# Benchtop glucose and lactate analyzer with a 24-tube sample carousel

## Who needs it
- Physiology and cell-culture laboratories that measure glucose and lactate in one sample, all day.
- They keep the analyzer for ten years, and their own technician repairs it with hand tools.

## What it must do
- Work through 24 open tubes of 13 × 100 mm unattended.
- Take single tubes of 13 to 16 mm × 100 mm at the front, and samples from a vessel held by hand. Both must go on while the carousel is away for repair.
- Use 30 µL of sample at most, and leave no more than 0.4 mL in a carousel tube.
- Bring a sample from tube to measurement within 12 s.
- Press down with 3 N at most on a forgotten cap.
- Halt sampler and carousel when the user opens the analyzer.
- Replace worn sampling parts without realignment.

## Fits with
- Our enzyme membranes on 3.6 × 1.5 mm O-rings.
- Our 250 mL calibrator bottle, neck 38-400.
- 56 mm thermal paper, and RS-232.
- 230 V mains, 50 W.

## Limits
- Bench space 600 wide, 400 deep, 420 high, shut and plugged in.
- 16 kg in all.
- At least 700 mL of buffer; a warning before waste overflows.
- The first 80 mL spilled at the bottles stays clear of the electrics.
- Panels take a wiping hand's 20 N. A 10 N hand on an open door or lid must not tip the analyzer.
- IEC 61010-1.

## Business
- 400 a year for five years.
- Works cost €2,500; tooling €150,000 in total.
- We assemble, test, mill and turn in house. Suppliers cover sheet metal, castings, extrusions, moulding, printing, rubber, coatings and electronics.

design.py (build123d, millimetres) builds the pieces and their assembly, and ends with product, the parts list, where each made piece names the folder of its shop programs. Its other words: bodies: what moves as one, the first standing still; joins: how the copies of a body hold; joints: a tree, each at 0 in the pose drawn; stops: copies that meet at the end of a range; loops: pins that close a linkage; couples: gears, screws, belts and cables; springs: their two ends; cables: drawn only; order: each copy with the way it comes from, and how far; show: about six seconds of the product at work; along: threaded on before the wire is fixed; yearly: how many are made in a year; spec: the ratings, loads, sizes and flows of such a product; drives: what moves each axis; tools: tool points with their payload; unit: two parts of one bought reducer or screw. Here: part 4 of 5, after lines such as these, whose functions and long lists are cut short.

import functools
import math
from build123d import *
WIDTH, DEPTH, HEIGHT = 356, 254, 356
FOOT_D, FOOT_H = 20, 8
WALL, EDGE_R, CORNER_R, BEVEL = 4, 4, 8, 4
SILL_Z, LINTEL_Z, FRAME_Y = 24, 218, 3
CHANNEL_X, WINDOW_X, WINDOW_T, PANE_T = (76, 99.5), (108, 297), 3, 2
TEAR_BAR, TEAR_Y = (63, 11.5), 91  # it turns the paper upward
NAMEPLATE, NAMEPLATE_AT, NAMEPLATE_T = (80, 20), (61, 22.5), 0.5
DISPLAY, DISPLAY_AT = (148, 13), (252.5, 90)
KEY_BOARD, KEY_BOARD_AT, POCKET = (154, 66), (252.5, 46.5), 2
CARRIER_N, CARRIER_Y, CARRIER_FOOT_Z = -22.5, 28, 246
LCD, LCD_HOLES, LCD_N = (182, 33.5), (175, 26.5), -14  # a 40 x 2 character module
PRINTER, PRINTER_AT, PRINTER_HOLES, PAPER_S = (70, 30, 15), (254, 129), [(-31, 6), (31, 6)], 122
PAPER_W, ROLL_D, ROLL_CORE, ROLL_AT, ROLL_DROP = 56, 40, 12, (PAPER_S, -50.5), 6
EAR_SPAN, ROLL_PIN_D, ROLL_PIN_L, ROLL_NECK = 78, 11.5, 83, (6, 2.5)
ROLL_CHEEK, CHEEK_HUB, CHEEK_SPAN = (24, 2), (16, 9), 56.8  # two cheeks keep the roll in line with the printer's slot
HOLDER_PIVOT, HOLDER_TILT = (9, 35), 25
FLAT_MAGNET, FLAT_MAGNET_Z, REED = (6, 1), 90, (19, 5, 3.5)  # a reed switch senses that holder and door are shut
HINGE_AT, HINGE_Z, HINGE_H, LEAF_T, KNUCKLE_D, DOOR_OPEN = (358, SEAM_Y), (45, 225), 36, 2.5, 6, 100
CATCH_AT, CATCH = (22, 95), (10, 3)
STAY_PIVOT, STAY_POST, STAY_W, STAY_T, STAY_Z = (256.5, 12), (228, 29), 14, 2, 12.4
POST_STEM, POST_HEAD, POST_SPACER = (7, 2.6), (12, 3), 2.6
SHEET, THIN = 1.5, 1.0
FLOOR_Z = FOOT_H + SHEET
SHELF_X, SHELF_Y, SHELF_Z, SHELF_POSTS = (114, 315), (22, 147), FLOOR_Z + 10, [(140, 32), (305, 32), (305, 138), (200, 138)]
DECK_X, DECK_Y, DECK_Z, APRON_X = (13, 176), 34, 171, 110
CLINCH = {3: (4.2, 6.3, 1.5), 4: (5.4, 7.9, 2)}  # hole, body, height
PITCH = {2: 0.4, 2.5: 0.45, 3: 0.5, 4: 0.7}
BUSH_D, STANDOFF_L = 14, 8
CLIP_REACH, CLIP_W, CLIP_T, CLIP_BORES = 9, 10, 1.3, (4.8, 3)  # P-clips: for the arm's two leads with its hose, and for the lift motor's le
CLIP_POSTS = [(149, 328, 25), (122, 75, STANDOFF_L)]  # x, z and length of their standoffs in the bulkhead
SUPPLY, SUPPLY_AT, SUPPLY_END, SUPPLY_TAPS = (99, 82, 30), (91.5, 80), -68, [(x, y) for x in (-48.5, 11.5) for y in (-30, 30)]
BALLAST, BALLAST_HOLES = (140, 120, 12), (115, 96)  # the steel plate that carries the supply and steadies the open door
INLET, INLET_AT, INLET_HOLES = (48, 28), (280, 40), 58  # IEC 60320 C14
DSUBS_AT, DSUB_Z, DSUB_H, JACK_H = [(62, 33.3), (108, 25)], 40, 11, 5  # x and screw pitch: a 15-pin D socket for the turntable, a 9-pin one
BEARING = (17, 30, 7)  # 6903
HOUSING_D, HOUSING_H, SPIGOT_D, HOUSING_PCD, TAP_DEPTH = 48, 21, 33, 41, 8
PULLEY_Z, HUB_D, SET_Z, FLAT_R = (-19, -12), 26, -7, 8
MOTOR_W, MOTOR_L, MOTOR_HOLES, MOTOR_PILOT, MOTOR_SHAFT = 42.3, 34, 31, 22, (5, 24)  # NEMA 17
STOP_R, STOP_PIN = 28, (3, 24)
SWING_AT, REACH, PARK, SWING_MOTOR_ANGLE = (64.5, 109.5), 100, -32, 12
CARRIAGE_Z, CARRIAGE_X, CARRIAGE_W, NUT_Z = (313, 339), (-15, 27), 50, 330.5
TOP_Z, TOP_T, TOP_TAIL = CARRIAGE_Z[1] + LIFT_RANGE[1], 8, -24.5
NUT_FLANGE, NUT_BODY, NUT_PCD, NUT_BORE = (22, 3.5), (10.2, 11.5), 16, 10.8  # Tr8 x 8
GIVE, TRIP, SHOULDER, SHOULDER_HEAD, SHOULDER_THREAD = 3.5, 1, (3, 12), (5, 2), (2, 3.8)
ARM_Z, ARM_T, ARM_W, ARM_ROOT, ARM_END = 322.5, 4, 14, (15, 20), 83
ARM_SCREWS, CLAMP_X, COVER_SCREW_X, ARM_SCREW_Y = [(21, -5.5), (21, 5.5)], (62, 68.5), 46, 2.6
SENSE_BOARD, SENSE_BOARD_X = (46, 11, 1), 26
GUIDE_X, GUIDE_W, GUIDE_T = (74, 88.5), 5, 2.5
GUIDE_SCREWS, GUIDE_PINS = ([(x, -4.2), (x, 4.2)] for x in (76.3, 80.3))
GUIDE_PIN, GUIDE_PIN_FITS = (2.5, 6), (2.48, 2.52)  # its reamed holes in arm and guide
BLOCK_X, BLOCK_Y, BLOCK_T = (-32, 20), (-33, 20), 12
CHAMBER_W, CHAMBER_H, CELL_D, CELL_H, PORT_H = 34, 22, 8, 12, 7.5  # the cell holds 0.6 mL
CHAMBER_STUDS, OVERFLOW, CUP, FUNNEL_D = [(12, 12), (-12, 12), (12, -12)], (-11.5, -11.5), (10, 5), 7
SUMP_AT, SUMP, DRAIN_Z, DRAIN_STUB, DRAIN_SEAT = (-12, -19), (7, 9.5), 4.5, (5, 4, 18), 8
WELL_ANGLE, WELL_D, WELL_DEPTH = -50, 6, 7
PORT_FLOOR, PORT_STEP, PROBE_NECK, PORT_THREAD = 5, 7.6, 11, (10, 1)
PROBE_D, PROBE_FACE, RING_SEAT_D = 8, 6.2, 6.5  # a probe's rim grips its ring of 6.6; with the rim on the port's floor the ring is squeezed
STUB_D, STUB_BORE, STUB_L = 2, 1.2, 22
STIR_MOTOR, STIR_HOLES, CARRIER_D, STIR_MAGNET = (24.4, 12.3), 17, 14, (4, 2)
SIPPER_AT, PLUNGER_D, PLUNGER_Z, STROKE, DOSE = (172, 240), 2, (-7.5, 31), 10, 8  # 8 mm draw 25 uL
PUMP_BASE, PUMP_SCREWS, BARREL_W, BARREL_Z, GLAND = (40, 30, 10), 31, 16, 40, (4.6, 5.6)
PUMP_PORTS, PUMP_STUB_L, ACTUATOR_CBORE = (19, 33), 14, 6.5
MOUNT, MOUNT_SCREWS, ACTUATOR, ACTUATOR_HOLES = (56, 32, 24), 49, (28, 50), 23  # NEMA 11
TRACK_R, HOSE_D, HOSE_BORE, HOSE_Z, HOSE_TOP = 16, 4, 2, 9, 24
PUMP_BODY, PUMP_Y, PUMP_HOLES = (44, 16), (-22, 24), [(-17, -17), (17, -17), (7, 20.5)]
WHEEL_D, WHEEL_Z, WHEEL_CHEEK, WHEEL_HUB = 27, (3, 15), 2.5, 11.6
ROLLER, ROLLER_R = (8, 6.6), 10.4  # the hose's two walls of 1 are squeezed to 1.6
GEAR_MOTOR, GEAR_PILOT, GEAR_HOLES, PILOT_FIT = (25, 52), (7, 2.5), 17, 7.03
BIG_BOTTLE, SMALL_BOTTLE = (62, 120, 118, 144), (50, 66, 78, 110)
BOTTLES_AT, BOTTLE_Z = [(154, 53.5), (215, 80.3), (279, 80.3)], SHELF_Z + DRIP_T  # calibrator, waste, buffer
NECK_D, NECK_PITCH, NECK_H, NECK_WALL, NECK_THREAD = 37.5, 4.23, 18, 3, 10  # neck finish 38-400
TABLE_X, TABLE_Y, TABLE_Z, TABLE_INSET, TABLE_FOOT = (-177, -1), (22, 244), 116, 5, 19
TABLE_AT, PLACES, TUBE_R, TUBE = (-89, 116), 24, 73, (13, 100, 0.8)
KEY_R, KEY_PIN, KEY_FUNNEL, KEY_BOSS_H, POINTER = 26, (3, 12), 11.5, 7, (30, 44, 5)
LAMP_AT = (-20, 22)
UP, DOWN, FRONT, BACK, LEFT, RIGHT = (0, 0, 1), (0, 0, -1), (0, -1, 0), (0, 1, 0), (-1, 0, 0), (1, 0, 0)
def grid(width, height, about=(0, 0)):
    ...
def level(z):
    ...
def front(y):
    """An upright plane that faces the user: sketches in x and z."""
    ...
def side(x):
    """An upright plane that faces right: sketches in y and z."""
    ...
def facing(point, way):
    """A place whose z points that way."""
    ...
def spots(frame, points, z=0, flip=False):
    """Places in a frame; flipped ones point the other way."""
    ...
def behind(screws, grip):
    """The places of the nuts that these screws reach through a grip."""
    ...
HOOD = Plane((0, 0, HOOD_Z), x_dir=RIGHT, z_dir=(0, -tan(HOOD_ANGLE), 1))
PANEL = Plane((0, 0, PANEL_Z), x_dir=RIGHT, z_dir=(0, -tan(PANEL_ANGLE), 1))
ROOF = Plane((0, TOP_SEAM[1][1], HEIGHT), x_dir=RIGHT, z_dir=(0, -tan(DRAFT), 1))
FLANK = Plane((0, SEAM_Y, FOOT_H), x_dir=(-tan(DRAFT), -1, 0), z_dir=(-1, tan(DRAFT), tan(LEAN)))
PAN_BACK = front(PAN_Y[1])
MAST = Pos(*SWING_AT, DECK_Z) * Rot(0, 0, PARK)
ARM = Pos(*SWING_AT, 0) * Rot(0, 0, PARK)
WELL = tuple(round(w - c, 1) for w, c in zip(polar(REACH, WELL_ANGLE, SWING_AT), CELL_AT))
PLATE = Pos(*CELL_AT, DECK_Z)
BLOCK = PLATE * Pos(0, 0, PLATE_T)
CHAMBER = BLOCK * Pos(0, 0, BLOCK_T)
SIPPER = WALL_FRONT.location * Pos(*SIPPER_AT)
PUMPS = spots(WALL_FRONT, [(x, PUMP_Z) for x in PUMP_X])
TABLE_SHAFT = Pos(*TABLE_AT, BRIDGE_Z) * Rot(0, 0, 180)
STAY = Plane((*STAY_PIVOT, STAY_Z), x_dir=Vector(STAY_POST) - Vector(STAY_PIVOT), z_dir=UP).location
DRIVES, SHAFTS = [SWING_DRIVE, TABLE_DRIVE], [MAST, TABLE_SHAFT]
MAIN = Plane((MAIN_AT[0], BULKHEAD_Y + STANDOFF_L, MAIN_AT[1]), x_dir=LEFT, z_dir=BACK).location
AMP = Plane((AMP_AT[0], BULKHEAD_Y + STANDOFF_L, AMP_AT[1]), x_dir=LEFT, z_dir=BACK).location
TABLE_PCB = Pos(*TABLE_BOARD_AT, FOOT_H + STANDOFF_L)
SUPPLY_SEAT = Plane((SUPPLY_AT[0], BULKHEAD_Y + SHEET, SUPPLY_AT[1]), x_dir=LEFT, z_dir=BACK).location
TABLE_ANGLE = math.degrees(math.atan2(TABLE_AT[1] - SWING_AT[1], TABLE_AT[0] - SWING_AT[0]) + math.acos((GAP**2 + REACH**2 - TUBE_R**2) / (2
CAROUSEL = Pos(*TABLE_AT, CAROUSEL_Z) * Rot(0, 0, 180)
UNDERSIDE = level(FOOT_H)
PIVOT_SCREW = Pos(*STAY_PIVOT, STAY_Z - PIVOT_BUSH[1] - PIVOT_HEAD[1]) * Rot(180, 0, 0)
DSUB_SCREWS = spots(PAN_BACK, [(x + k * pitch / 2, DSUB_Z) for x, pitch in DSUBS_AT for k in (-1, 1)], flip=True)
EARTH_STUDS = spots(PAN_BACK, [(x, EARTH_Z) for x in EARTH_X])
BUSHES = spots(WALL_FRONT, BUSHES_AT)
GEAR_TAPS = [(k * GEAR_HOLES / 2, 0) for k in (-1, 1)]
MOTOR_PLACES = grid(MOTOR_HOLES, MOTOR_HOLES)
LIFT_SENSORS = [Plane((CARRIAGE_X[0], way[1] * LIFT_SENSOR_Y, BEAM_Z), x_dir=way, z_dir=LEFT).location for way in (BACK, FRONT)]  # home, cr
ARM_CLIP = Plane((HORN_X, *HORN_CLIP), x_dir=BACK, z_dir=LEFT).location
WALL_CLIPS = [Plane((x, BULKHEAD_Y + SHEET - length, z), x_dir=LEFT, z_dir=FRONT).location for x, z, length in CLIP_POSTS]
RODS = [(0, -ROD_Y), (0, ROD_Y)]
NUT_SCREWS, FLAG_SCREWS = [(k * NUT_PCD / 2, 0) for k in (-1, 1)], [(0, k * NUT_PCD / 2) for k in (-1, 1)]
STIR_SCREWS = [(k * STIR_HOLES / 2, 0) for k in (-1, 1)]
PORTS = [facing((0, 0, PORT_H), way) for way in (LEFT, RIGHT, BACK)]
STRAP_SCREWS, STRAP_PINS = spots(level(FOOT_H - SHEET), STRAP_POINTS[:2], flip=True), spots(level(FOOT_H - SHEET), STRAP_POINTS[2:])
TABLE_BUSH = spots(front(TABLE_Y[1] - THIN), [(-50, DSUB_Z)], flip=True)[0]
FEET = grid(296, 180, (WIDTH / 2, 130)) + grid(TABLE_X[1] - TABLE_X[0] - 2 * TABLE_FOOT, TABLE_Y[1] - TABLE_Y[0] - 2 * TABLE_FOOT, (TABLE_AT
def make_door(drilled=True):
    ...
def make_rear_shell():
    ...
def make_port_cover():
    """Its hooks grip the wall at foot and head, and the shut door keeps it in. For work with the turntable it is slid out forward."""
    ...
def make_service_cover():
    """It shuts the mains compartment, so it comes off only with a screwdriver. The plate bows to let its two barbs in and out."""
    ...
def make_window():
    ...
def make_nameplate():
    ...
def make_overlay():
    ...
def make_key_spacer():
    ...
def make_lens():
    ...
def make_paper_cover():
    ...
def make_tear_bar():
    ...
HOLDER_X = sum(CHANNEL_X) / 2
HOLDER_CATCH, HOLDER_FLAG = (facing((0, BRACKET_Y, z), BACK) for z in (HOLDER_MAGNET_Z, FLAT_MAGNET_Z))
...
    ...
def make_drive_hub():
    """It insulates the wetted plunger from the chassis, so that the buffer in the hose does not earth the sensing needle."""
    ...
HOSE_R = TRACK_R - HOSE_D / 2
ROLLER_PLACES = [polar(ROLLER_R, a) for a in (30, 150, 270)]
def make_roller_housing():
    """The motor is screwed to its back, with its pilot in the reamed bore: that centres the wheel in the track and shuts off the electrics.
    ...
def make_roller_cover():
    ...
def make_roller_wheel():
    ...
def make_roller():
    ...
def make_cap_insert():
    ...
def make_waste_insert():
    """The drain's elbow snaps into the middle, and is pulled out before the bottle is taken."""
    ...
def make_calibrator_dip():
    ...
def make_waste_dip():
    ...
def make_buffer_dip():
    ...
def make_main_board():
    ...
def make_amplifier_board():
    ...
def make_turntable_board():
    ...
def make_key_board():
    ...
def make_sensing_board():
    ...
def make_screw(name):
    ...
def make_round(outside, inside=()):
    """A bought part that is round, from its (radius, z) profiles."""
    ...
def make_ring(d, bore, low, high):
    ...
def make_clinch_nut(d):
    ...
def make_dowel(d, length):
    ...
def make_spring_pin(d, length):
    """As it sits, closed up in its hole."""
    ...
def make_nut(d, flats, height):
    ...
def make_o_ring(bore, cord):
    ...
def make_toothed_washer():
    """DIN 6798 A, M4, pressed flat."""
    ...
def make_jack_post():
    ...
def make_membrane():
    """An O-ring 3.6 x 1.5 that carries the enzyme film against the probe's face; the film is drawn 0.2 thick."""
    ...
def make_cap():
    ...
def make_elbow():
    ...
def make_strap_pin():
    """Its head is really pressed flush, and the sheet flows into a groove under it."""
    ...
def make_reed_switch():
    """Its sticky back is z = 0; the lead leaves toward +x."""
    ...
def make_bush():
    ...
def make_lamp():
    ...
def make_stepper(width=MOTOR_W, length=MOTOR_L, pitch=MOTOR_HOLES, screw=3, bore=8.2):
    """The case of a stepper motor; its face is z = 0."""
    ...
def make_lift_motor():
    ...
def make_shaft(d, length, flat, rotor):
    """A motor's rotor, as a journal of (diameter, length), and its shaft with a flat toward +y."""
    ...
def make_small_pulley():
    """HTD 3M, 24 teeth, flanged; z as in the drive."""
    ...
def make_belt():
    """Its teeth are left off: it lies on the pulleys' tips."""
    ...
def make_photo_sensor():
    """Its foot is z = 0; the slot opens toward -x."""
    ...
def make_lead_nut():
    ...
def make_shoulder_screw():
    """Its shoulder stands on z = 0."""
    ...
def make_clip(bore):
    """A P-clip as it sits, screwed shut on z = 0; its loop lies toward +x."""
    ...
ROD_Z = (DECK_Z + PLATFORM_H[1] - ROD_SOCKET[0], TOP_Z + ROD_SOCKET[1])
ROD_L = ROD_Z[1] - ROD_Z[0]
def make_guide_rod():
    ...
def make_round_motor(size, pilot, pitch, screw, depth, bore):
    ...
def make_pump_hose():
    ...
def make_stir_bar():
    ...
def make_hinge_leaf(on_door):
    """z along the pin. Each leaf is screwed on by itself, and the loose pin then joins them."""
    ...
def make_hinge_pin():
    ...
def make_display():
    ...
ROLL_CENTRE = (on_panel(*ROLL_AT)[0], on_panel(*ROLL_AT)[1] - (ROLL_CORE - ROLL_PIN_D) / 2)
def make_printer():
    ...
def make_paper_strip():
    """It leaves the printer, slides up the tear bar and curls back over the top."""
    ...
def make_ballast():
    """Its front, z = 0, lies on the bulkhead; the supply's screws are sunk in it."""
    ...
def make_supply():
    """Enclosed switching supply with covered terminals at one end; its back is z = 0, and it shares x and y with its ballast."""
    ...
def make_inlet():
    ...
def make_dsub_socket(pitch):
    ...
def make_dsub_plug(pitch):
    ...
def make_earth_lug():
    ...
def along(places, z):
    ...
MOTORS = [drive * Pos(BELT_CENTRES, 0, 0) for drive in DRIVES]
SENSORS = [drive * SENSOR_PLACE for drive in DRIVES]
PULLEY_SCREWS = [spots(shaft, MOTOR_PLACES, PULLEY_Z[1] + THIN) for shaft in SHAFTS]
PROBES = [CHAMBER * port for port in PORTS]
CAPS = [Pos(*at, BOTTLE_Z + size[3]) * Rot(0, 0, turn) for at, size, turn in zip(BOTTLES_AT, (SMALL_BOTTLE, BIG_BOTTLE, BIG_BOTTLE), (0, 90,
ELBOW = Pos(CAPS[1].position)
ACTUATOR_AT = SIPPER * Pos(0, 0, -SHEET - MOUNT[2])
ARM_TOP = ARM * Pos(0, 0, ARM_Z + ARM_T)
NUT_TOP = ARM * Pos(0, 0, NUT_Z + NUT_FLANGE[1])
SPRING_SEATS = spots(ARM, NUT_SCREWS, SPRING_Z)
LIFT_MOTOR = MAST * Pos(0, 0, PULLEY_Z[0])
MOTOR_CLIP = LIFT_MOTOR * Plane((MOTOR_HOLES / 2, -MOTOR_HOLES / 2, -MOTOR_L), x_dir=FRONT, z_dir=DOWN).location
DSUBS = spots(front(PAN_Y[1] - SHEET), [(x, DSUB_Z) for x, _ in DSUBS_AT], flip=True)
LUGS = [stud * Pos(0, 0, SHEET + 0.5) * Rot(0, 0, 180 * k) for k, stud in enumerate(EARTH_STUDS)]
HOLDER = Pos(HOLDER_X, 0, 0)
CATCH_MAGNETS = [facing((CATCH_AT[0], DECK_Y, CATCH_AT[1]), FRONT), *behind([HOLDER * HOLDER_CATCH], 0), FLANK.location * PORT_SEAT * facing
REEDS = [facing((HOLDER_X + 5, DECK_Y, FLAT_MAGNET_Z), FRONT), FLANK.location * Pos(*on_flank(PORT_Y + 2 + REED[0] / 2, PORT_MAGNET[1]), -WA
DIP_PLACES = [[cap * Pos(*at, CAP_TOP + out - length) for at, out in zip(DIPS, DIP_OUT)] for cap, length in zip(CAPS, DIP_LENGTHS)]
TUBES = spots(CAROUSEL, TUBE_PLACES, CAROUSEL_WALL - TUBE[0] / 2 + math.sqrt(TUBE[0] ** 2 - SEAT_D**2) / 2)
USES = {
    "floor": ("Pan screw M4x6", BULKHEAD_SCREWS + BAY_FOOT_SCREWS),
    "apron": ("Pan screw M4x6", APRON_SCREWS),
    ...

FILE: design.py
def placed(piece, shape):
    return [place * shape for use in USES.values() if use[0] == piece for place in use[1]]


def screws(piece):
    kind, size = piece.split(" screw ")
    return placed(piece, make_screw({"Pan": "ISO7045 ", "Cap": "ISO4762 ", "Set": "ISO4026 ", "Sunk": "ISO10642 ", "Tapping": "TAPPING "}[kind] + size))


def many(shape, places):
    return [place * shape for place in places]


if __name__ == "__main__":
    assembly = Compound(children=[
        Location() * make_base_pan(),  # Base pan-1
        Location() * make_bulkhead(),  # Bulkhead-1
        Location() * make_bay_wall(),  # Bay wall-1
        Location() * make_side_wall(),  # Side wall-1
        Location() * make_deck(),  # Deck-1
        Location() * make_shelf(),  # Bottle shelf-1
        Pos(0, 0, SHELF_Z) * make_drip_tray(),  # Drip tray-1
        STAY * make_stay(),  # Door stay-1
        Pos(*STAY_POST, FLOOR_Z + POST_SPACER) * make_stay_post(),  # Stay post-1
        Pos(PIVOT_SCREW.position) * make_pivot_bush(),  # Pivot bush-1
        Pos(*STAY_POST, FLOOR_Z) * make_post_spacer(),  # Post spacer-1
        Location() * make_rear_shell(),  # Rear shell-1
        FLANK.location * make_port_cover(),  # Port cover-1
        FLANK.location * make_service_cover(),  # Service cover-1
        *many(make_round(((0.42 * FOOT_D, -FOOT_H), (FOOT_D / 2, 0))), spots(UNDERSIDE, FEET)),  # Foot
        Location() * make_door(),  # Door-1
        front(FRAME_Y + WALL + WINDOW_T).location * make_window(),  # Window-1
        HOOD.location * Pos(*NAMEPLATE_AT, -NAMEPLATE_T) * make_nameplate(),  # Nameplate-1
        PANEL.location * Pos(0, 0, -POCKET) * make_key_board(),  # Key board-1
        PANEL.location * Pos(0, 0, -THIN) * make_key_spacer(),  # Key spacer-1
        PANEL.location * Pos(*DISPLAY_AT, -POCKET) * make_lens(),  # Display lens-1
        PANEL.location * make_overlay(),  # Keypad overlay-1
        ROOF.location * Pos(0, 0, -WALL - PANE_T) * make_paper_cover(),  # Paper cover-1
        front(TEAR_Y + PANE_T).location * Pos(PRINTER_AT[0], HEIGHT) * make_tear_bar(),  # Tear bar-1
        Location() * make_carrier(),  # Display carrier-1
        PANEL.location * Pos(*DISPLAY_AT, LCD_N) * make_display(),  # Display-1
        PANEL.location * Pos(*PRINTER_AT, CARRIER_N) * make_printer(),  # Printer-1
        facing((PRINTER_AT[0] - PAPER_W / 2, *ROLL_CENTRE), RIGHT) * make_ring(ROLL_D, ROLL_CORE, 0, PAPER_W),  # Paper roll-1
        Pos(PRINTER_AT[0] - PAPER_W / 2, 0, 0) * make_paper_strip(),  # Paper strip-1
        facing((PRINTER_AT[0] - ROLL_PIN_L / 2, *on_panel(*ROLL_AT)), RIGHT) * make_roll_pin(),  # Roll pin-1
        *many(make_roll_cheek(), [facing((PRINTER_AT[0] + way[0] * CHEEK_SPAN / 2, *on_panel(*ROLL_AT)), way) for way in (LEFT, RIGHT)]),  # Roll cheek
        Location() * make_holder_bracket(),  # Holder bracket-1
        HOLDER * make_tube_holder(),  # Tube holder-1
        facing((HOLDER_X - 11, *HOLDER_PIVOT), RIGHT) * make_spring_pin(3, 22),  # Holder pin-1
        *many(make_ring(CATCH[0], 0, 0, CATCH[1]), CATCH_MAGNETS),  # Catch magnet
        HOLDER * HOLDER_FLAG * Rot(180, 0, 0) * make_ring(FLAT_MAGNET[0], 0, 0, FLAT_MAGNET[1]),  # Flat magnet-1
        *many(make_reed_switch(), REEDS),  # Reed switch
        *many(make_hinge_pin(), [Pos(*HINGE_AT, z) for z in HINGE_Z]),  # Hinge pin
        *many(make_hinge_leaf(False), [Pos(*HINGE_AT, z) for z in HINGE_Z]),  # Frame leaf
        *many(make_hinge_leaf(True), [Pos(*HINGE_AT, z) for z in HINGE_Z]),  # Door leaf
        *many(make_bearing_housing(), DRIVES),  # Bearing housing
        *many(make_ring(BEARING[1], 21.7, 0, BEARING[2]), [d * Pos(0, 0, z) for d in DRIVES for z in (-SHEET, HOUSING_H - BEARING[2])]),  # Outer ring
        *many(make_ring(21.2, BEARING[0], 0, BEARING[2]), [d * Pos(0, 0, z) for d in DRIVES for z in (-SHEET, HOUSING_H - BEARING[2])]),  # Inner ring
        *many(make_large_pulley(), SHAFTS),  # Large pulley
        *many(make_stepper(), [m * Rot(180, 0, 0) for m in MOTORS]),  # Stepper motor
        *many(make_shaft(*MOTOR_SHAFT, 20, (8, MOTOR_L - 3.1)), [m * Rot(180, 0, 0) for m in MOTORS]),  # Stepper rotor
        *many(make_small_pulley(), MOTORS),  # Small pulley
        *many(make_belt(), along(DRIVES, PULLEY_Z[0] + 0.5)),  # Toothed belt
        *many(make_photo_sensor(), [*SENSORS, *[ARM * sensor for sensor in LIFT_SENSORS]]),  # Photo sensor
        MAST * make_swing_spindle(),  # Swing spindle-1
        MAST * Pos(0, 0, PULLEY_Z[1]) * make_swing_vane(),  # Swing vane-1
        MAST * Pos(-STOP_R, 0, PULLEY_Z[0]) * make_dowel(*STOP_PIN),  # Stop pin-1
        LIFT_MOTOR * make_lift_motor(),  # Lift motor-1
        LIFT_MOTOR * make_shaft(8, TOP_Z - 2 - DECK_Z - PULLEY_Z[0], 0, (8, MOTOR_L - 3.1)),  # Lead screw-1
        ARM * Pos(0, 0, NUT_Z) * make_lead_nut(),  # Lead nut-1
        NUT_TOP * make_crash_flag(),  # Crash flag-1
        *many(make_relief_spring(), SPRING_SEATS),  # Relief spring
        *many(make_shoulder_screw(), SPRING_SEATS),  # Shoulder screw
        *many(make_clip(CLIP_BORES[0]), [ARM * ARM_CLIP, WALL_CLIPS[0]]),  # Large clip
        *many(make_clip(CLIP_BORES[1]), [MOTOR_CLIP, WALL_CLIPS[1]]),  # Small clip
        *many(make_guide_rod(), spots(ARM, RODS, ROD_Z[0])),  # Guide rod
        ARM * Pos(0, 0, TOP_Z) * make_top_block(),  # Top block-1
        ARM * side(TOP_TAIL - THIN).location * Pos(0, TOP_Z, 0) * make_lift_vane(),  # Lift vane-1
        ARM * make_carriage(),  # Carriage-1
        ARM * Pos(0, 0, ARM_Z) * make_arm(),  # Sipper arm-1
        ARM_TOP * make_sensing_board(),  # Sensing board-1
        *many(make_dowel(*GUIDE_PIN), spots(ARM_TOP, GUIDE_PINS, GUIDE_T - GUIDE_PIN[1])),  # Guide pin
        ARM_TOP * make_needle_guide(),  # Needle guide-1
        ARM * make_needle(),  # Needle-1
        *many(make_needle_clamp(), spots(ARM_TOP, [(x, 0) for x in CLAMP_X], SENSE_BOARD[2])),  # Needle clamp
        ARM_TOP * make_arm_cover(),  # Arm cover-1
        PLATE * make_base_plate(),  # Base plate-1
        PLATE * make_round_motor(STIR_MOTOR, (6.2, 1.5), STIR_HOLES, 2, 3, 3.1),  # Stirrer motor-1
        PLATE * make_shaft(2, 13, 0, (3, 10.4)),  # Stirrer rotor-1
        BLOCK * Pos(0, 0, 1.2) * make_magnet_carrier(),  # Magnet carrier-1
        *many(make_ring(STIR_MAGNET[0], 0, 0, STIR_MAGNET[1]), spots(BLOCK, STIR_MAGNETS, 9.2 - STIR_MAGNET[1])),  # Stirrer magnet
        BLOCK * make_waste_block(),  # Waste block-1
        BLOCK * Pos(*WELL, BLOCK_T - WELL_DEPTH - STUB_L) * make_well_stub(),  # Well stub-1
        BLOCK * DRAIN * Pos(0, 0, -DRAIN_SEAT) * make_drain_stub(),  # Drain stub-1
        *many(make_ring(3, 0, -35, 0), spots(CHAMBER, CHAMBER_STUDS, 29)),  # Chamber stud
        CHAMBER * Pos(0, 0, 1.21) * make_stir_bar(),  # Stir bar-1
        CHAMBER * Pos(0, 0, SEAL_RECESS[1] / 2) * make_o_ring(9, 1.5),  # Chamber seal-1
        CHAMBER * make_chamber(),  # Sample chamber-1
        *many(make_round(((3, 0), (3, 3.9), (6, 3.9), (6, 6.9)), ((1.5, 0), (1.5, 6.9))), spots(CHAMBER, CHAMBER_STUDS, CHAMBER_H)),  # Thumb nut
        *many(make_membrane(), along(PROBES[:2], (PORT_FLOOR + PROBE_FACE) / 2)),  # Enzyme membrane
        PROBES[2] * Pos(0, 0, (PORT_FLOOR + PROBE_FACE) / 2) * make_o_ring(3.6, 1.5),  # Probe seal-1
        *many(make_probe_body(), PROBES[:2]),  # Probe body
        *many(make_ring(3.15, 0, PROBE_FACE, 34), PROBES[:2]),  # Electrode
        PROBES[2] * make_round(((1, 3.2), (1.4, 3.6), (1.4, PROBE_FACE), *PROBE_IN[1::-1], *PROBE_OUT)),  # Temperature probe-1
        *many(make_retainer(), PROBES),  # Probe retainer
        SIPPER * make_pump_mount(),  # Pump mount-1
        ACTUATOR_AT * make_stepper(*ACTUATOR, ACTUATOR_HOLES, 2.5, 5.1),  # Linear actuator-1
        ACTUATOR_AT * make_round(((2.5, -30), (2.5, 12), (1.5, 12), (1.5, 15.4))),  # Actuator rod-1
        SIPPER * make_drive_hub(),  # Drive hub-1
        SIPPER * Pos(0, 0, PLUNGER_Z[0]) * make_plunger(),  # Plunger-1
        SIPPER * make_pump_base(),  # Pump base-1
        *many(make_o_ring(PLUNGER_D, 1.5), [SIPPER * Pos(0, 0, PUMP_BASE[2] + z) for z in (0.9, 4.7)]),  # Plunger seal
        SIPPER * Pos(0, 0, PUMP_BASE[2] + 1.8) * make_seal_spacer(),  # Seal spacer-1
        SIPPER * make_pump_housing(),  # Pump housing-1
        SIPPER * facing((0, 2, PUMP_PORTS[0]), BACK) * make_pump_stub(),  # Pump stub-1
        SIPPER * facing((0, 2, PUMP_PORTS[1]), BACK) * make_needle_stub(),  # Needle stub-1
        *many(make_round_motor(GEAR_MOTOR, GEAR_PILOT, GEAR_HOLES, 3, 5.5, 6.1), PUMPS),  # Gear motor
        *many(make_shaft(4, 12, 8, (6, 10.4)), PUMPS),  # Gear motor shaft
        *many(make_roller_wheel(), PUMPS),  # Roller wheel
        *many(make_roller(), [p for pump in PUMPS for p in spots(pump, ROLLER_PLACES, HOSE_Z - ROLLER[1] / 2)]),  # Roller
        *many(make_dowel(3, 12), [p for pump in PUMPS for p in spots(pump, ROLLER_PLACES, WHEEL_Z[0])]),  # Roller pin
        *many(make_pump_hose(), along(PUMPS, HOSE_Z)),  # Pump hose
        *many(make_round(((1, -5), (1.1, 0), (3.5, 0), (3.5, 2), (1.2, 2), (1, 8)), ((0.6, -5), (0.6, 8))), [p * facing((k * HOSE_R, HOSE_TOP, HOSE_Z), BACK) for p in PUMPS for k in (-1, 1)]),  # Hose fitting
        *many(make_roller_housing(), PUMPS),  # Roller housing
        *many(make_roller_cover(), along(PUMPS, PUMP_BODY[1])),  # Roller cover
        Pos(*BOTTLES_AT[0], BOTTLE_Z) * make_bottle(SMALL_BOTTLE),  # Calibrator bottle-1
        *many(make_bottle(BIG_BOTTLE), spots(level(BOTTLE_Z), BOTTLES_AT[1:])),  # Large bottle
        *many(make_cap(), CAPS),  # Bottle cap
        *many(make_cap_insert(), CAPS[::2]),  # Cap insert
        CAPS[1] * make_waste_insert(),  # Waste insert-1
        ELBOW * make_elbow(),  # Waste elbow-1
        *many(make_calibrator_dip(), DIP_PLACES[0]),  # Calibrator dip tube
        *many(make_waste_dip(), DIP_PLACES[1]),  # Waste dip tube
        *many(make_buffer_dip(), DIP_PLACES[2]),  # Buffer dip tube
        SUPPLY_SEAT * make_ballast(),  # Supply ballast-1
        SUPPLY_SEAT * Pos(0, 0, BALLAST[2]) * make_supply(),  # Power supply-1
        spots(PAN_BACK, [INLET_AT], flip=True)[0] * make_inlet(),  # Mains inlet-1
        DSUBS[0] * make_dsub_socket(DSUBS_AT[0][1]),  # Turntable socket-1
        DSUBS[1] * make_dsub_socket(DSUBS_AT[1][1]),  # D socket-1
        *many(make_jack_post(), DSUB_SCREWS),  # Jack post
        DSUBS[0] * Pos(0, 0, SHEET) * make_dsub_plug(DSUBS_AT[0][1]),  # D plug-1
        *many(make_ring(4, 0, 0, 8), EARTH_STUDS),  # Earth stud
        *many(make_toothed_washer(), along(EARTH_STUDS, SHEET)),  # Earth washer
        *many(make_earth_lug(), LUGS),  # Earth lug
        *many(make_nut(4, 7, 3.2), along(LUGS, 0.8)),  # Earth nut

        *many(make_bush(), BUSHES),  # Cable bush
        TABLE_BUSH * make_round(((BUSH_D / 2 - 1, -6), (BUSH_D / 2 + 0.7, -THIN - 1), (BUSH_D / 2 + 0.7, -THIN), (BUSH_D / 2, -THIN), (BUSH_D / 2, 0), (8.5, 0), (8.5, 2), (5, 8)), ((2.5, -6), (2.5, 8))),  # Strain relief-1
        MAIN * make_main_board(),  # Main board-1
        AMP * make_amplifier_board(),  # Amplifier board-1
        Location() * make_shield(),  # Amplifier shield-1
        Location() * make_table_base(),  # Turntable base-1
        Location() * make_table_cover(),  # Turntable cover-1
        Location() * make_bridge(),  # Drive bridge-1
        Pos(0, 0, FOOT_H - SHEET) * make_strap(),  # Locating strap-1
        *many(make_strap_pin(), STRAP_PINS),  # Strap pin
        TABLE_PCB * make_turntable_board(),  # Turntable board-1
        spots(front(TABLE_Y[0] + TABLE_INSET + THIN + 1), [LAMP_AT])[0] * make_lamp(),  # Lamp-1
        TABLE_SHAFT * make_table_spindle(),  # Turntable spindle-1
        TABLE_SHAFT * Pos(KEY_R, 0, HUB_TOP - 5) * make_dowel(*KEY_PIN),  # Carousel key-1
        TABLE_SHAFT * Pos(0, 0, PULLEY_Z[1]) * make_index_disc(),  # Index disc-1
        *many(make_nut(3, 5.5, 2.4), behind(PULLEY_SCREWS[1], THIN + PULLEY_Z[1] - PULLEY_Z[0])),  # Disc nut
        CAROUSEL * make_carousel_tray(),  # Carousel tray-1
        CAROUSEL * make_carousel_rack(),  # Carousel rack-1
        *many(make_test_tube(), TUBES),  # Test tube
        *many(make_sample(), TUBES),  # Sample
        *screws("Pan screw M4x10"),  # Pan screw M4x10
        *screws("Pan screw M4x8"),  # Pan screw M4x8
        *screws("Pan screw M4x6"),  # Pan screw M4x6
        *screws("Pan screw M3x10"),  # Pan screw M3x10
        *screws("Pan screw M3x8"),  # Pan screw M3x8
        *screws("Pan screw M3x6"),  # Pan screw M3x6
        *screws("Pan screw M3x5"),  # Pan screw M3x5
        *screws("Pan screw M3x4"),  # Pan screw M3x4
        *screws("Pan screw M2x8"),  # Pan screw M2x8
        *screws("Pan screw M2x6"),  # Pan screw M2x6
        *screws("Sunk screw M3x6"),  # Sunk screw M3x6
        *screws("Cap screw M2x6"),  # Cap screw M2x6
        *screws("Cap screw M2.5x20"),  # Cap screw M2.5x20
        *screws("Cap screw M3x10"),  # Cap screw M3x10
        *screws("Cap screw M3x12"),  # Cap screw M3x12
        *screws("Cap screw M3x14"),  # Cap screw M3x14
        *screws("Cap screw M3x25"),  # Cap screw M3x25
        *screws("Tapping screw 2.9x9.5"),  # Tapping screw 2.9x9.5
        *screws("Tapping screw 2.9x13"),  # Tapping screw 2.9x13
        *screws("Tapping screw 3.5x13"),  # Tapping screw 3.5x13
        *screws("Set screw M4x5"),  # Set screw M4x5
        *screws("Set screw M3x6"),  # Set screw M3x6
        *screws("Set screw M3x4"),  # Set screw M3x4
        *placed("Clinch nut M4", make_clinch_nut(4)),  # Clinch nut M4
        *placed("Clinch nut M3", make_clinch_nut(3)),  # Clinch nut M3
        *placed("Standoff M3x8", make_ring(CLINCH[3][0], 3, 0, STANDOFF_L)),  # Standoff M3x8
        *placed("Standoff M3x10", make_ring(CLINCH[3][0], 3, 0, 10)),  # Standoff M3x10
        *placed("Standoff M3x25", make_ring(CLINCH[3][0], 3, 0, CLIP_POSTS[0][2])),  # Standoff M3x25
    ])


# ======== Product
def copies(piece, last, first=1):
    return [f"{piece}-{k}" for k in range(first, last + 1)]


def one(*pieces):
    return [f"{piece}-1" for piece in pieces]


def the(*uses):
    """The copies of standard parts that serve these uses."""
    names, counts = {}, {}
    for use, (piece, places, *_) in USES.items():
        names[use] = copies(piece, counts.get(piece, 0) + len(places), counts.get(piece, 0) + 1)
        counts[piece] = counts.get(piece, 0) + len(places)
    return [name for use in uses for name in names[use]]


def put(names, way, travel=40, **more):
    return {"put": [names] if isinstance(names, str) else names, "from": [round(v, 4) for v in way], "travel": travel, **more}


def first(name):
    return {"put": [name]}


def group(name, *steps):
    return {"group": name, "steps": list(steps)}


def axis(place, way=UP):
    return tuple((place * Pos(*way)).position - place.position)


def drive_in(*uses, travel=30):
    """Steps that bring standard parts in along their own axes."""
    ways = {}
    for use in uses:
        for name, place in zip(the(use), USES[use][1]):
            ways.setdefault(tuple(round(v, 4) + 0 for v in axis(place)), []).append(name)
    return [put(names, way, 6 if "Set" in names[0] or "Clinch" in names[0] else travel) for way, names in ways.items()]


def thread(d, start, end, male=False, pitch=None):
    return {"male": male, "d": d, "pitch": pitch or PITCH[d], "from": list(start), "to": list(end)}


def taps(d, points, z0, z1):
    return [thread(d, (x, y, z0), (x, y, z1)) for x, y in points]


def made(material, finish, *names, **more):
    return {name: {"folder": name.lower().replace(" ", "_"), "material": material, "finish": finish, **more} for name in names}


def bought(what, material, finish, grams, **more):
    return {"bought": what, "material": material, "finish": finish, "grams": grams, **more}


CREAM, GREY, WHITE, BLACK = "#e6e1c6 plastic", "#8c8e86 plastic", "#f3f2ea plastic", "black plastic"
STEEL, ALUMINIUM, ACETAL, STAINLESS = "steel DC01", "aluminium 6061-T6", "acetal (POM)", "stainless steel 316"
STEPPER = "NEMA 17 stepper motor 1.8 deg 1.3 A 2.5 mH 0.26 N m"
LIFT_UNIT = "NEMA 17 stepper motor 1.3 A 2.5 mH 0.26 N m with Tr8x8 lead screw and nut"
ACTUATOR_UNIT = "NEMA 11 captive linear stepper actuator 0.67 A 50 N, stroke 12.7, with home switch"
GEAR_UNIT, STIR_UNIT = "gear motor 25GA-370 12 V 3 W 45:1 100 rpm", "flat DC motor RF-300 5 V 0.3 W"
HINGE_UNIT = "loose-pin butt hinge 36 mm"
PIECES = {
    **made("ABS V0", CREAM, "Door"),
    **made("ABS V0", GREY, "Rear shell", "Port cover", "Service cover"),
    **made("ABS", WHITE, "Carousel tray", "Carousel rack", "Magnet carrier", "Cap insert", "Waste insert"),
    **made("acrylic", "clear", "Window", "Display lens", "Paper cover", "Tear bar", "Roller cover", "Pump housing"),
    **made("acrylic", "clear", "Sample chamber", threads=[thread(10, (p * Pos(0, 0, CHAMBER_W / 2)).position, (p * Pos(0, 0, PROBE_NECK - 1.6)).position, pitch=1) for p in PORTS]),
    **made("PET", WHITE, "Keypad overlay", flexible=True),
    **made("PET", WHITE, "Key spacer"),
    **made("PETG", "clear", "Drip tray"),
    **made("PET", "#3c7cb8 plastic", "Nameplate"),
    **made("PA12", "#a4a69e plastic", "Tube holder"),
    **made("PA12", BLACK, "Arm cover"),
    **made(STEEL, "zinc steel", "Base pan", "Bulkhead", "Bay wall", "Side wall", "Deck", "Door stay", "Holder bracket", "Drive bridge", "Locating strap", "Amplifier shield", "Swing vane", "Lift vane", "Crash flag", "Index disc"),
    **made(STEEL, "#d2d3c4 paint", "Turntable base"),
    **made(STEEL, "#8c8e86 paint", "Turntable cover", "Bottle shelf"),
    **made("aluminium 5052-H32", "aluminium", "Display carrier"),
    **made(ALUMINIUM, "aluminium", "Bearing housing", "Large pulley", "Swing spindle", "Turntable spindle", "Pump mount", "Roll pin", "Roller wheel", "Sipper arm"),
    **made(ALUMINIUM, "black anodised aluminium", "Top block", "Base plate"),
    **made("brass C360", "brass", "Stay post", "Pivot bush"),
    **made("PVC", WHITE, "Waste block", "Needle guide"),
    **made("stainless steel 304", "stainless steel", "Relief spring"),
    **made(ACETAL, WHITE, "Pump base", "Roller", "Needle clamp", "Post spacer", "Drive hub", "Roll cheek"),
    **made(ACETAL, BLACK, "Carriage", "Roller housing"),
    **made(ACETAL, BLACK, "Probe retainer", threads=[thread(10, (0, 0, PROBE_NECK), (0, 0, 17.5), True, 1)]),
    **made("ABS", "#6b4a34 plastic", "Probe body"),
    **made("PTFE", WHITE, "Seal spacer"),
    **made(STAINLESS, "stainless steel", "Needle", "Plunger", "Pump stub", "Needle stub", "Well stub", "Drain stub", "Calibrator dip tube", "Waste dip tube", "Buffer dip tube"),
    **made("FR4", "green plastic", "Main board", "Amplifier board", "Turntable board", "Key board", "Sensing board"),
    "Stepper motor": bought(STEPPER, "steel", "blackened steel", 205, threads=taps(3, MOTOR_PLACES, 0, -5)),
    "Stepper rotor": bought(STEPPER, "steel", "steel", 15),
    "Lift motor": bought(LIFT_UNIT, "steel", "blackened steel", 205, threads=taps(3, MOTOR_PLACES, 0, -5) + taps(3, MOTOR_PLACES, -MOTOR_L, 7 - MOTOR_L)),
    "Lead screw": bought(LIFT_UNIT, "stainless steel", "stainless steel", 85),
    "Lead nut": bought(LIFT_UNIT, "acetal", BLACK, 3, threads=taps(3, FLAG_SCREWS, NUT_FLANGE[1], 0)),
    "Shoulder screw": bought("socket shoulder screw 3 x 12, thread M2", "stainless steel", "stainless steel", 1, threads=[thread(SHOULDER_THREAD[0], (0, 0, -SHOULDER_THREAD[1]), (0, 0, 0), True)]),
    **{name: bought(f"nylon P-clip {bore:g} mm", "PA6", BLACK, grams) for name, bore, grams in zip(("Large clip", "Small clip"), CLIP_BORES, (0.6, 0.5))},
    "Linear actuator": bought(ACTUATOR_UNIT, "steel", "blackened steel", 120, threads=taps(2.5, grid(ACTUATOR_HOLES, ACTUATOR_HOLES), 0, -5)),
    "Actuator rod": bought(ACTUATOR_UNIT, "stainless steel", "stainless steel", 7, threads=[thread(3, (0, 0, 15.4), (0, 0, 12), True)]),
    "Gear motor": bought(GEAR_UNIT, "steel", "zinc steel", 90, threads=taps(3, GEAR_TAPS, 0, -5.5)),
    "Gear motor shaft": bought(GEAR_UNIT, "steel", "steel", 4),
    "Stirrer motor": bought(STIR_UNIT, "steel", "zinc steel", 20, threads=taps(2, STIR_SCREWS, 0, -3)),
    "Stirrer rotor": bought(STIR_UNIT, "steel", "steel", 0.9),
    "Small pulley": bought("timing pulley HTD 3M 24 teeth, bore 5", "aluminium", "aluminium", 12, threads=[thread(3, (0, -8, SET_Z), (0, -2.5, SET_Z))]),
    "Toothed belt": bought("toothed belt HTD 276-3M-6", "rubber", "black rubber", 4),
    "Outer ring": {"bought": "BEARING 6903"},
    "Inner ring": {"bought": "BEARING 6903"},
    "Guide rod": bought("precision shaft 8 g6 x 142, hardened and ground, tapped M3 at both ends", "steel", "blackened steel", 55, threads=taps(3, [(0, 0)], 0, 9) + taps(3, [(0, 0)], ROD_L, ROD_L - 9)),
    "Photo sensor": bought("slotted photo sensor 5 V, gap 4", "PC", BLACK, 3),
    "Frame leaf": bought(f"{HINGE_UNIT}, two-knuckle leaf", "stainless steel", "stainless steel", 24),
    "Door leaf": bought(f"{HINGE_UNIT}, one-knuckle leaf", "stainless steel", "stainless steel", 18),
    "Hinge pin": bought(f"{HINGE_UNIT}, headed pin 3 x 36", "stainless steel", "stainless steel", 2),
    "Strap pin": bought("self-clinching pilot pin 4 x 6", "stainless steel", "stainless steel", 0.5),
    "Reed switch": bought("self-adhesive reed switch, change-over, 0.25 A, pull-in 10 to 15 AT (1 to 1.5 mT)", "ABS", BLACK, 0.6),
    "Display": bought("LCD module 40 x 2 characters 5 V", "glass", "#3e4618 plastic", 70),
    "Printer": bought("thermal printer 58 mm 12 V 10 W, serial", "ABS", BLACK, 75, threads=taps(3, PRINTER_HOLES, 0, 6)),
    "Paper roll": bought("thermal paper roll 56 x 40, core 12", "paper", "white paper", 55, prop=True),
    "Paper strip": bought("thermal paper 56 wide, printed end", "paper", "white paper", 1, prop=True, flexible=True),
    "Power supply": bought("enclosed switching power supply 230 V to 12 V 4.2 A 50 W, at least 85% efficient, with terminal cover", "steel", "zinc steel", 230, threads=taps(3, SUPPLY_TAPS, 0, 5)),
    "Supply ballast": bought("flat steel bar 120 x 12, 140 long, drilled, tapped M4 and zinc plated", "steel", "zinc steel", 1570, threads=taps(4, grid(*BALLAST_HOLES), 0, BALLAST[2])),
    "Mains inlet": bought("IEC C14 inlet 250 V 6 A with two-pole rocker switch and fuse T 1 A", "PA6", BLACK, 45),
    **{name: bought(f"D-sub socket {pins}-pin with M3 inserts", "steel", "zinc steel", grams, threads=taps(3, [(k * pitch / 2, 0) for k in (-1, 1)], 0, -6))
       for (name, pins, grams), (_, pitch) in zip((("Turntable socket", 15, 12), ("D socket", 9, 9)), DSUBS_AT)},
    "D plug": bought("D-sub plug 15-pin with hood", "PVC", GREY, 23),
    "Jack post": bought("D-sub jack post M3, 5 high", "brass", "nickel", 0.9, threads=[thread(3, (0, 0, -6), (0, 0, 0), True), thread(3, (0, 0, JACK_H), (0, 0, 1))]),
    "Earth washer": bought("toothed lock washer DIN 6798 A 4.3", "spring steel", "zinc steel", 0.15),
    "Earth lug": bought("ring terminal M4", "copper", "tin", 0.6),
    "Cable bush": bought("snap bushing 14 mm", "PA6", BLACK, 1),
    "Strain relief": bought("strain relief grommet 14 mm for 5 mm cable", "rubber", "black rubber", 2),
    "Electrode": bought("potted electrode core 3.15 x 28, platinum anode in a silver ring", "epoxy", "silver", 1),
    "Enzyme membrane": bought("immobilised enzyme membrane on an O-ring 3.6 x 1.5", "rubber FKM", "black rubber", 0.06),
    "Temperature probe": bought("thermistor probe 10 k with steel tip as auxiliary electrode", "stainless steel", "stainless steel", 6),
    "Stir bar": bought("PTFE coated magnetic stir bar 6.5 x 2.4", "magnet steel", WHITE, 0.15),
    "Pump hose": bought("silicone pump tube 2 x 4", "silicone", "#e8dcc0 rubber", 1, tube=HOSE_D),
    "Hose fitting": bought("barbed hose connector 2 mm", "PP", WHITE, 0.2),
    "Waste elbow": bought("snap-in hose elbow 5 x 4 with flange", "PP", WHITE, 0.4),
    "Bottle cap": bought("open-top screw cap 38-400", "PP", WHITE, 4.5, threads=[thread(NECK_D, (0, 0, -NECK_THREAD), (0, 0, 0), pitch=NECK_PITCH)]),
    "Calibrator bottle": bought("rectangular HDPE bottle 250 mL, neck 38-400", "HDPE", "#d5dbd6 plastic", 28, threads=[thread(NECK_D, (0, 0, SMALL_BOTTLE[3]), (0, 0, SMALL_BOTTLE[3] - NECK_THREAD - 2), True, NECK_PITCH)]),
    "Large bottle": bought("rectangular HDPE bottle 800 mL, neck 38-400", "HDPE", "#d5dbd6 plastic", 62, threads=[thread(NECK_D, (0, 0, BIG_BOTTLE[3]), (0, 0, BIG_BOTTLE[3] - NECK_THREAD - 2), True, NECK_PITCH)]),
    "Holder pin": bought("slotted spring pin ISO 8752 3 x 22", "spring steel", "blackened steel", 0.8),
    "Test tube": bought("test tube 13 x 100", "glass", "clear", 7.5),
    "Sample": bought("plasma sample 4 mL", "plasma", "#dcc640 plastic", 4, prop=True),
    **{name: {"bought": what} for name, what in {
        "Foot": "FOOT 20x8", "Flat magnet": "MAGNET 6x1", "Stop pin": "ISO2338 3x24", "Roller pin": "ISO2338 3x12", "Carousel key": "ISO2338 3x12", "Guide pin": "ISO2338 2.5x6",
        "Catch magnet": "MAGNET 10x3", "Stirrer magnet": "MAGNET 4x2", "Chamber stud": "ROD M3x35", "Thumb nut": "DIN466 M3", "Chamber seal": "ORING 9x1.5", "Probe seal": "ORING 3.6x1.5",
        "Plunger seal": "ORING 2x1.5", "Earth stud": "STUD M4x8", "Earth nut": "ISO4032 M4", "Disc nut": "ISO4032 M3", "Lamp": "LED 5"}.items()},
    **{piece: {"bought": {"Pan": "ISO7045", "Cap": "ISO4762", "Set": "ISO4026", "Sunk": "ISO10642", "Tapping": "TAPPING", "Clinch": "CLINCH", "Standoff": "STANDOFF"}[piece.split()[0]] + " " + piece.split()[-1]} for piece, *_ in USES.values()},
}
PIECES["Lamp"]["finish"] = "#2f5a22 plastic"

OUT, ARM_BACK, FLANK_OUT = tuple(PANEL.z_dir), axis(ARM, LEFT), tuple(FLANK.z_dir)
IN = tuple(-PANEL.z_dir)


def belt_drive(k, spindle, pulley):
    """Steps that build drive k on its plate. The spindle is pressed into the upper bearing while a tube can still back its inner ring from below.
    The lower bearing follows under a drift that bears on both its rings, with spindle and housing backed by one split nest."""
    n, sensor = k + 1, axis(SENSORS[k], RIGHT)
    return [
        group(f"bearings {n}", first(f"Bearing housing-{n}"), put([f"Outer ring-{2 * n}", f"Inner ring-{2 * n}"], UP, 12),
              *spindle, put([f"Outer ring-{2 * n - 1}", f"Inner ring-{2 * n - 1}"], DOWN, 25)),
        put(f"@bearings {n}", UP), *drive_in(f"housing {k}"),
        put([f"Stepper motor-{n}", f"Stepper rotor-{n}"], UP), *drive_in(f"motor {k}"),
        *pulley, *drive_in(f"large set {k}"),
        put(f"Small pulley-{n}", DOWN, 22), *drive_in(f"small set {k}"), {"put": [f"Toothed belt-{n}"], "in_place": "wound"},
        {"put": [f"Photo sensor-{n}"], "path": [[7.5 * v for v in sensor], [0, 0, -70]]}, *drive_in(f"sensor {k}")]


def roller_pump(k):
    n, pins = k + 1, copies("Roller pin", 3 * k + 3, 3 * k + 1)
    wheel = group(f"wheel {n}", first(f"Roller wheel-{n}"), *[put(f"Roller-{3 * k + j + 1}", axis(PUMPS[k], Vector(p).normalized()), 12) for j, p in enumerate(ROLLER_PLACES)], put(pins, FRONT, 15))
    return [
        group(f"pump {n}", first(f"Roller housing-{n}"), put([f"Gear motor-{n}", f"Gear motor shaft-{n}"], BACK, 15), *drive_in(f"gear motor {k}"),
              wheel, put(f"@wheel {n}", FRONT, 15), put(the(f"wheel set {k}"), UP, 25), {"put": [f"Pump hose-{n}"], "in_place": "threaded"}, put(copies("Hose fitting", 2 * n, 2 * n - 1), UP, 10)),
        put(f"@pump {n}", FRONT, 60), put(f"Roller cover-{n}", FRONT, 10)]


CAPPED = [("Calibrator bottle-1", "Cap insert-1", copies("Calibrator dip tube", 2), "Bottle cap-1"), ("Large bottle-1", "Waste insert-1", copies("Waste dip tube", 2), "Bottle cap-2"),
          ("Large bottle-2", "Cap insert-2", copies("Buffer dip tube", 2), "Bottle cap-3")]


def bottle(name, insert, tubes, cap):
    return [group(name, first(name), group(insert, first(insert), put(tubes, UP, 170)), put(f"@{insert}", UP, 170), put(cap, UP, 35)), put(f"@{name}", UP, 20)]


ORDER = [
    first("Base pan-1"), *drive_in("pan nuts", "inlet nuts"), put(copies("Foot", 4), DOWN, 10),
    put(copies("Earth stud", 2), BACK, 15), *[put(copies(piece, 2), FRONT, 15) for piece in ("Earth washer", "Earth lug", "Earth nut")],
    put("Mains inlet-1", BACK), *drive_in("inlet"), put(one("Turntable socket", "D socket"), FRONT, 15), put(copies("Jack post", 4), BACK, 15),
    put("Post spacer-1", UP, 10), group("stay", first("Door stay-1"), *drive_in("stay nut")), put("@stay", UP, 10), put("Stay post-1", UP, 10), *drive_in("pan post"),
    group("shelf", first("Bottle shelf-1"), put(the("shelf posts"), UP, 12)), put("@shelf", UP, 20), *drive_in("shelf"),
    group("bulkhead", first("Bulkhead-1"), *drive_in("bulkhead nuts", "wall nuts"), put(the("wall posts"), FRONT, 12), put(the("clip post 0", "clip post 1"), BACK, 30), put(copies("Cable bush", 4), FRONT, 10),
          group("bay wall", first("Bay wall-1"), *drive_in("bay nuts")), put("@bay wall", FRONT, 20), *drive_in("bay"),
          group("side wall", first("Side wall-1"), *drive_in("side nuts")), put("@side wall", RIGHT, 30), *drive_in("side"), put(copies("Frame leaf", 2), FRONT, 10), *drive_in("hinges"),
          group("supply", first("Supply ballast-1"), put("Power supply-1", BACK, 20), *drive_in("supply case")), put("@supply", BACK, 100), *drive_in("supply"),
          *roller_pump(0), *roller_pump(1), *drive_in("pump covers"),
          group("plunger drive", {"put": one("Linear actuator", "Actuator rod")}, put("Drive hub-1", FRONT, 10), put("Plunger-1", FRONT, 10), *drive_in("hub set"),
                put("Pump mount-1", FRONT, 60), *drive_in("actuator")),
          put("@plunger drive", BACK, 100), *drive_in("mount"),
          put("Pump base-1", FRONT), put("Plunger seal-1", FRONT, 25), put("Seal spacer-1", FRONT, 25), put("Plunger seal-2", FRONT, 25),
          group("pump head", first("Pump housing-1"), put(one("Pump stub", "Needle stub"), UP, 10)), put("@pump head", FRONT), *drive_in("pump head")),
    put("@bulkhead", UP, 90), *drive_in("floor"),
    group("sipper", first("Deck-1"), *drive_in("deck nuts", "plate nuts"), put("Reed switch-1", FRONT, 10),
          *belt_drive(0, [group("mast", first("Swing spindle-1"), put(copies("Guide rod", 2), UP, 10), *drive_in("rod feet")), put("@mast", UP, 45)],
                      [group("lift drive", first("Large pulley-1"), put("Stop pin-1", UP, 10), put("Swing vane-1", UP, 25), put(one("Lift motor", "Lead screw"), DOWN, 220), *drive_in("pulley 0"),
                             put("Small clip-1", DOWN, 10), *drive_in("motor clip")),
                       put("@lift drive", DOWN, 340)]),
          group("chamber", first("Base plate-1"), put(one("Stirrer motor", "Stirrer rotor"), DOWN, 20), *drive_in("stirrer"),
                group("magnets", first("Magnet carrier-1"), put(copies("Stirrer magnet", 2), UP, 5)), put("@magnets", UP, 10),
                group("waste block", first("Waste block-1"), put("Well stub-1", DOWN, 10), put("Drain stub-1", RIGHT, 10), put(copies("Chamber stud", 3), UP, 10)), put("@waste block", UP, 25), *drive_in("block"),
                put("Chamber seal-1", UP, 35), put("Stir bar-1", UP, 35), put("Sample chamber-1", UP, 35), put(copies("Thumb nut", 3), UP, 10),
                *[step for n, way in ((1, LEFT), (2, RIGHT)) for step in (
                    group(f"probe {n}", first(f"Probe body-{n}"), put(f"Electrode-{n}", way, 30), put(f"Enzyme membrane-{n}", -Vector(way), 5)), put(f"@probe {n}", way, 15), put(f"Probe retainer-{n}", way, 25))],
                group("probe 3", first("Temperature probe-1"), put("Probe seal-1", FRONT, 5)), put("@probe 3", BACK, 15), put("Probe retainer-3", BACK, 25)),
          put("@chamber", UP, 50), *drive_in("plate"),
          group("arm", first("Carriage-1"), put(copies("Photo sensor", 4, 3), ARM_BACK, 10), *drive_in("lift sensors"), put("Large clip-1", ARM_BACK, 10), *drive_in("arm clip"),
                put(copies("Relief spring", 2), UP, 20), group("nut", first("Lead nut-1"), put("Crash flag-1", UP, 12), *drive_in("flag")), put("@nut", UP, 25), put(copies("Shoulder screw", 2), UP, 25),
                group("arm bar", first("Sipper arm-1"), put(copies("Guide pin", 2), UP, 8)), put("@arm bar", UP, 20), *drive_in("arm"), put("Sensing board-1", UP, 10),
                group("needle", first("Needle guide-1"), put("Needle-1", UP, 10)), put("@needle", UP, 15), *drive_in("guide"),
                put(copies("Needle clamp", 2), UP, 10), *drive_in("clamps"), put("Arm cover-1", UP, 10), *drive_in("arm cover")),
          put("@arm", UP, 70),
          group("top block", first("Top block-1"), put("Lift vane-1", ARM_BACK, 10), *drive_in("lift vane")), put("@top block", UP, 60), *drive_in("rod heads")),
    put("@sipper", FRONT, 160), *drive_in("apron", "deck"), put("Large clip-2", UP, 40), put("Small clip-2", FRONT, 140), *drive_in("wall clips"),
    put(one("Main board", "Amplifier board"), BACK, 100), *drive_in("boards"), put("Amplifier shield-1", BACK, 100), *drive_in("shield"),
    group("bottles", first("Drip tray-1"), *[step for capped in CAPPED for step in bottle(*capped)]), put("@bottles", FRONT, 140), put("Waste elbow-1", UP, 12),
    group("door", first("Door-1"), put("Window-1", BACK, 120), put("Catch magnet-1", BACK, 10), put("Nameplate-1", tuple(HOOD.z_dir), 10),
          put(one("Key board", "Display lens"), OUT, 10), put("Key spacer-1", OUT, 10), put("Keypad overlay-1", OUT, 10), put("Paper cover-1", BACK, 15), put("Tear bar-1", UP, 15),
          group("holder", first("Tube holder-1"), put(["Catch magnet-2", "Flat magnet-1"], BACK, 5), put("Holder bracket-1", BACK), put("Holder pin-1", RIGHT, 25)), put("@holder", BACK, 60), *drive_in("bracket"),
          group("carrier", first("Display carrier-1"), put(the("display posts"), IN, 12), put("Display-1", OUT, 10), *drive_in("display"), put("Printer-1", OUT, 10), *drive_in("printer")),
          put("@carrier", BACK, 100), *drive_in("carrier"),
          group("roll", first("Roll pin-1"), put("Paper roll-1", RIGHT, 75), put("Roll cheek-1", LEFT, 15), put("Roll cheek-2", RIGHT, 15)), {"put": ["@roll"], "path": [list(PANEL.z_dir * ROLL_DROP), list(PANEL.y_dir * 45)]}, {"put": ["Paper strip-1"], "in_place": "threaded"},
          put(copies("Door leaf", 2), BACK, 20), *drive_in("leaves")),
    group("shell", first("Rear shell-1"), put("Reed switch-2", tuple(-FLANK.z_dir), 10)),
    put("@shell", BACK, 260), *drive_in("shell"), put("Service cover-1", FLANK_OUT, 15), *drive_in("service"),
    group("port cover", first("Port cover-1"), put("Catch magnet-3", tuple(-FLANK.z_dir), 10)), put("@port cover", tuple(FLANK.x_dir), 85),
    put("@door", FRONT, 150), put(copies("Hinge pin", 2), UP, 40), put("Pivot bush-1", DOWN, 7), *drive_in("stay pivot"),
    group("turntable", first("Turntable base-1"), *drive_in("table nuts", "cover nuts"), put(the("table posts"), DOWN, 12), put(copies("Foot", 8, 5), DOWN, 10),
          group("strap", first("Locating strap-1"), put(copies("Strap pin", 2), DOWN, 8)), put("@strap", DOWN, 15), *drive_in("strap"),
          put("Lamp-1", BACK, 12), put("Strain relief-1", BACK, 12), put("Turntable board-1", UP, 110), *drive_in("table board"),
          group("table drive", first("Drive bridge-1"), *drive_in("bridge nuts", "index nuts"),
                *belt_drive(1, [group("spindle", first("Turntable spindle-1"), put("Carousel key-1", UP, 10)), put("@spindle", UP, 45)],
                            [group("index", first("Large pulley-2"), put("Index disc-1", UP, 15), *drive_in("pulley 1"), put(copies("Disc nut", 4), DOWN, 8)), put("@index", DOWN, 70)])),
          put("@table drive", UP, 110), *drive_in("bridge"), put("Turntable cover-1", UP, 125), *drive_in("table cover")),
    {"put": ["@turntable"], "path": [[0, 0, -5], [-50, 0, 0]]}, put("D plug-1", BACK, 20), *drive_in("plug"),
    group("carousel", first("Carousel tray-1"), put("Carousel rack-1", UP, 20), *drive_in("carousel")), put("@carousel", UP, 20),
    put(copies("Test tube", PLACES), UP, 30), put(copies("Sample", PLACES), UP, 105),  # the samples are poured
]

JOINS = [
    *[[name, use[2], "press"] for key, use in USES.items() if len(use) > 2 for name in the(key)],
    *[[f"Foot-{k}", "Base pan-1" if k < 5 else "Turntable base-1", "glue"] for k in range(1, 9)],
    *[[name, "Door-1", "glue"] for name in one("Window", "Nameplate", "Key board", "Display lens", "Keypad overlay", "Paper cover", "Tear bar", "Catch magnet")],
    ["Key spacer-1", "Key board-1", "glue"], ["Service cover-1", "Rear shell-1", "snap"], ["Holder pin-1", "Tube holder-1", "press"], ["Paper strip-1", "Paper roll-1", "linked"],
    *[[f"Outer ring-{k}", f"Bearing housing-{(k + 1) // 2}", "press"] for k in range(1, 5)],
    *[[f"Inner ring-{k}", "Swing spindle-1" if k < 3 else "Turntable spindle-1", "press"] for k in range(1, 5)],  # a push fit between the shoulder and the pulley's hub
    ["Needle-1", "Needle guide-1", "glue"], *[[name, "Sipper arm-1", "press"] for name in copies("Guide pin", 2)],
    ["Stop pin-1", "Large pulley-1", "press"], ["Carousel key-1", "Turntable spindle-1", "press"], ["Magnet carrier-1", "Stirrer rotor-1", "glue"],
    *[[name, "Magnet carrier-1", "glue"] for name in copies("Stirrer magnet", 2)],  # one with north up, one with south up
    ["Stir bar-1", "Waste block-1", "rests"],  # the two magnets hold it and turn it with the stirrer, through the cell's floor
    ["Flat magnet-1", "Tube holder-1", "glue"], ["Catch magnet-2", "Tube holder-1", "glue"], ["Catch magnet-3", "Port cover-1", "glue"],
    ["Reed switch-1", "Deck-1", "glue"], ["Reed switch-2", "Rear shell-1", "glue"], *[[f"Hinge pin-{n}", f"Frame leaf-{n}", "rests"] for n in (1, 2)],
    *[[name, "Locating strap-1", "press"] for name in copies("Strap pin", 2)],
    *[[f"Enzyme membrane-{n}", f"Probe body-{n}", "press"] for n in (1, 2)], ["Probe seal-1", "Temperature probe-1", "press"],
    *[[name, "Waste block-1", "glue"] for name in one("Well stub", "Drain stub")], *[[name, "Pump housing-1", "glue"] for name in one("Pump stub", "Needle stub")],
    ["Roll pin-1", "Display carrier-1", "rests"], ["Paper roll-1", "Roll pin-1", "rests"],  # the roll turns on its pin as the printer draws paper
    *[[f"Electrode-{n}", f"Probe body-{n}", "glue"] for n in (1, 2)],
    *[[f"Roller pin-{k}", f"Roller wheel-{(k + 2) // 3}", "press"] for k in range(1, 7)],
    *[[f"Hose fitting-{k}", f"Pump hose-{(k + 1) // 2}", "press"] for k in range(1, 5)],
    *[[name, insert, "glue"] for _, insert, tubes, _ in CAPPED for name in tubes], *[[name, "Drip tray-1", "rests"] for name, *_ in CAPPED],
    ["Drip tray-1", "Bottle shelf-1", "rests"], ["Waste elbow-1", "Waste insert-1", "snap"],
    *[[name, "Base pan-1", "press"] for name in copies("Earth stud", 2)], *[[name, "Bulkhead-1", "snap"] for name in copies("Cable bush", 4)],
    ["Strain relief-1", "Turntable base-1", "snap"], ["Lamp-1", "Turntable base-1", "glue"], ["Carousel tray-1", "Turntable spindle-1", "rests"],
    *[[name, "Carousel tray-1", "rests"] for name in copies("Test tube", PLACES)], *[[f"Sample-{k}", f"Test tube-{k}", "rests"] for k in range(1, PLACES + 1)],
]

BODIES = {
    "frame": [],
    "door": one("Door", "Window", "Nameplate", "Key board", "Key spacer", "Display lens", "Keypad overlay", "Paper cover", "Tear bar", "Display carrier", "Display", "Printer", "Paper roll", "Paper strip", "Roll pin",
                "Holder bracket", "Catch magnet") + copies("Door leaf", 2) + copies("Roll cheek", 2) + the("display", "printer", "bracket", "leaves", "carrier", "display posts"),
    "stay": one("Door stay", "Pivot bush") + the("stay nut", "stay pivot"),
    "tube holder": one("Tube holder", "Holder pin", "Flat magnet") + ["Catch magnet-2"],
    "port cover": ["Port cover-1", "Catch magnet-3"],
    "mast": one("Swing spindle", "Large pulley", "Swing vane", "Stop pin", "Lift motor", "Top block", "Lift vane", "Small clip") + copies("Guide rod", 2) + copies("Inner ring", 2)
    + the("rod feet", "rod heads", "lift vane", "pulley 0", "large set 0", "motor clip"),
    "swing rotor": one("Stepper rotor", "Small pulley") + the("small set 0"),
    "nut": one("Lead nut", "Crash flag") + the("flag"),
    "arm": one("Carriage", "Sipper arm", "Sensing board", "Needle guide", "Needle", "Arm cover", "Large clip") + copies("Photo sensor", 4, 3)
    + [name for piece in ("Needle clamp", "Guide pin", "Shoulder screw", "Relief spring") for name in copies(piece, 2)] + the("arm", "lift sensors", "arm clip", "guide", "clamps", "arm cover"),
    "lift rotor": one("Lead screw"),
    "carousel": one("Turntable spindle", "Carousel key", "Index disc", "Carousel tray", "Carousel rack") + ["Large pulley-2"] + copies("Inner ring", 4, 3) + copies("Disc nut", 4)
    + copies("Test tube", PLACES) + copies("Sample", PLACES) + the("pulley 1", "large set 1", "carousel"),
    "turntable rotor": ["Stepper rotor-2", "Small pulley-2"] + the("small set 1"),
    "plunger": one("Actuator rod", "Drive hub", "Plunger") + the("hub set"),
    # Each roller also turns freely on its own pin
    **{name: [f"Gear motor shaft-{k + 1}", f"Roller wheel-{k + 1}"] + copies("Roller", 3 * k + 3, 3 * k + 1) + copies("Roller pin", 3 * k + 3, 3 * k + 1) + the(f"wheel set {k}")
       for k, name in enumerate(("calibrator wheel", "buffer wheel"))},
    "stirrer": one("Stirrer rotor", "Magnet carrier") + copies("Stirrer magnet", 2),
}


def joint(name, kind, on, moves, at, way, span=None, **more):
    return {"name": name, "type": kind, "on": on, "moves": moves, "at": list(at), "axis": list(way), **({"range": list(span)} if span else {}), **more}


PORT_OUT = 180
TO_TABLE = round(TABLE_ANGLE - PARK, 2)
TO_HOLDER = round(-math.degrees(math.acos((HOLDER_X - SWING_AT[0]) / REACH)) - PARK, 2)
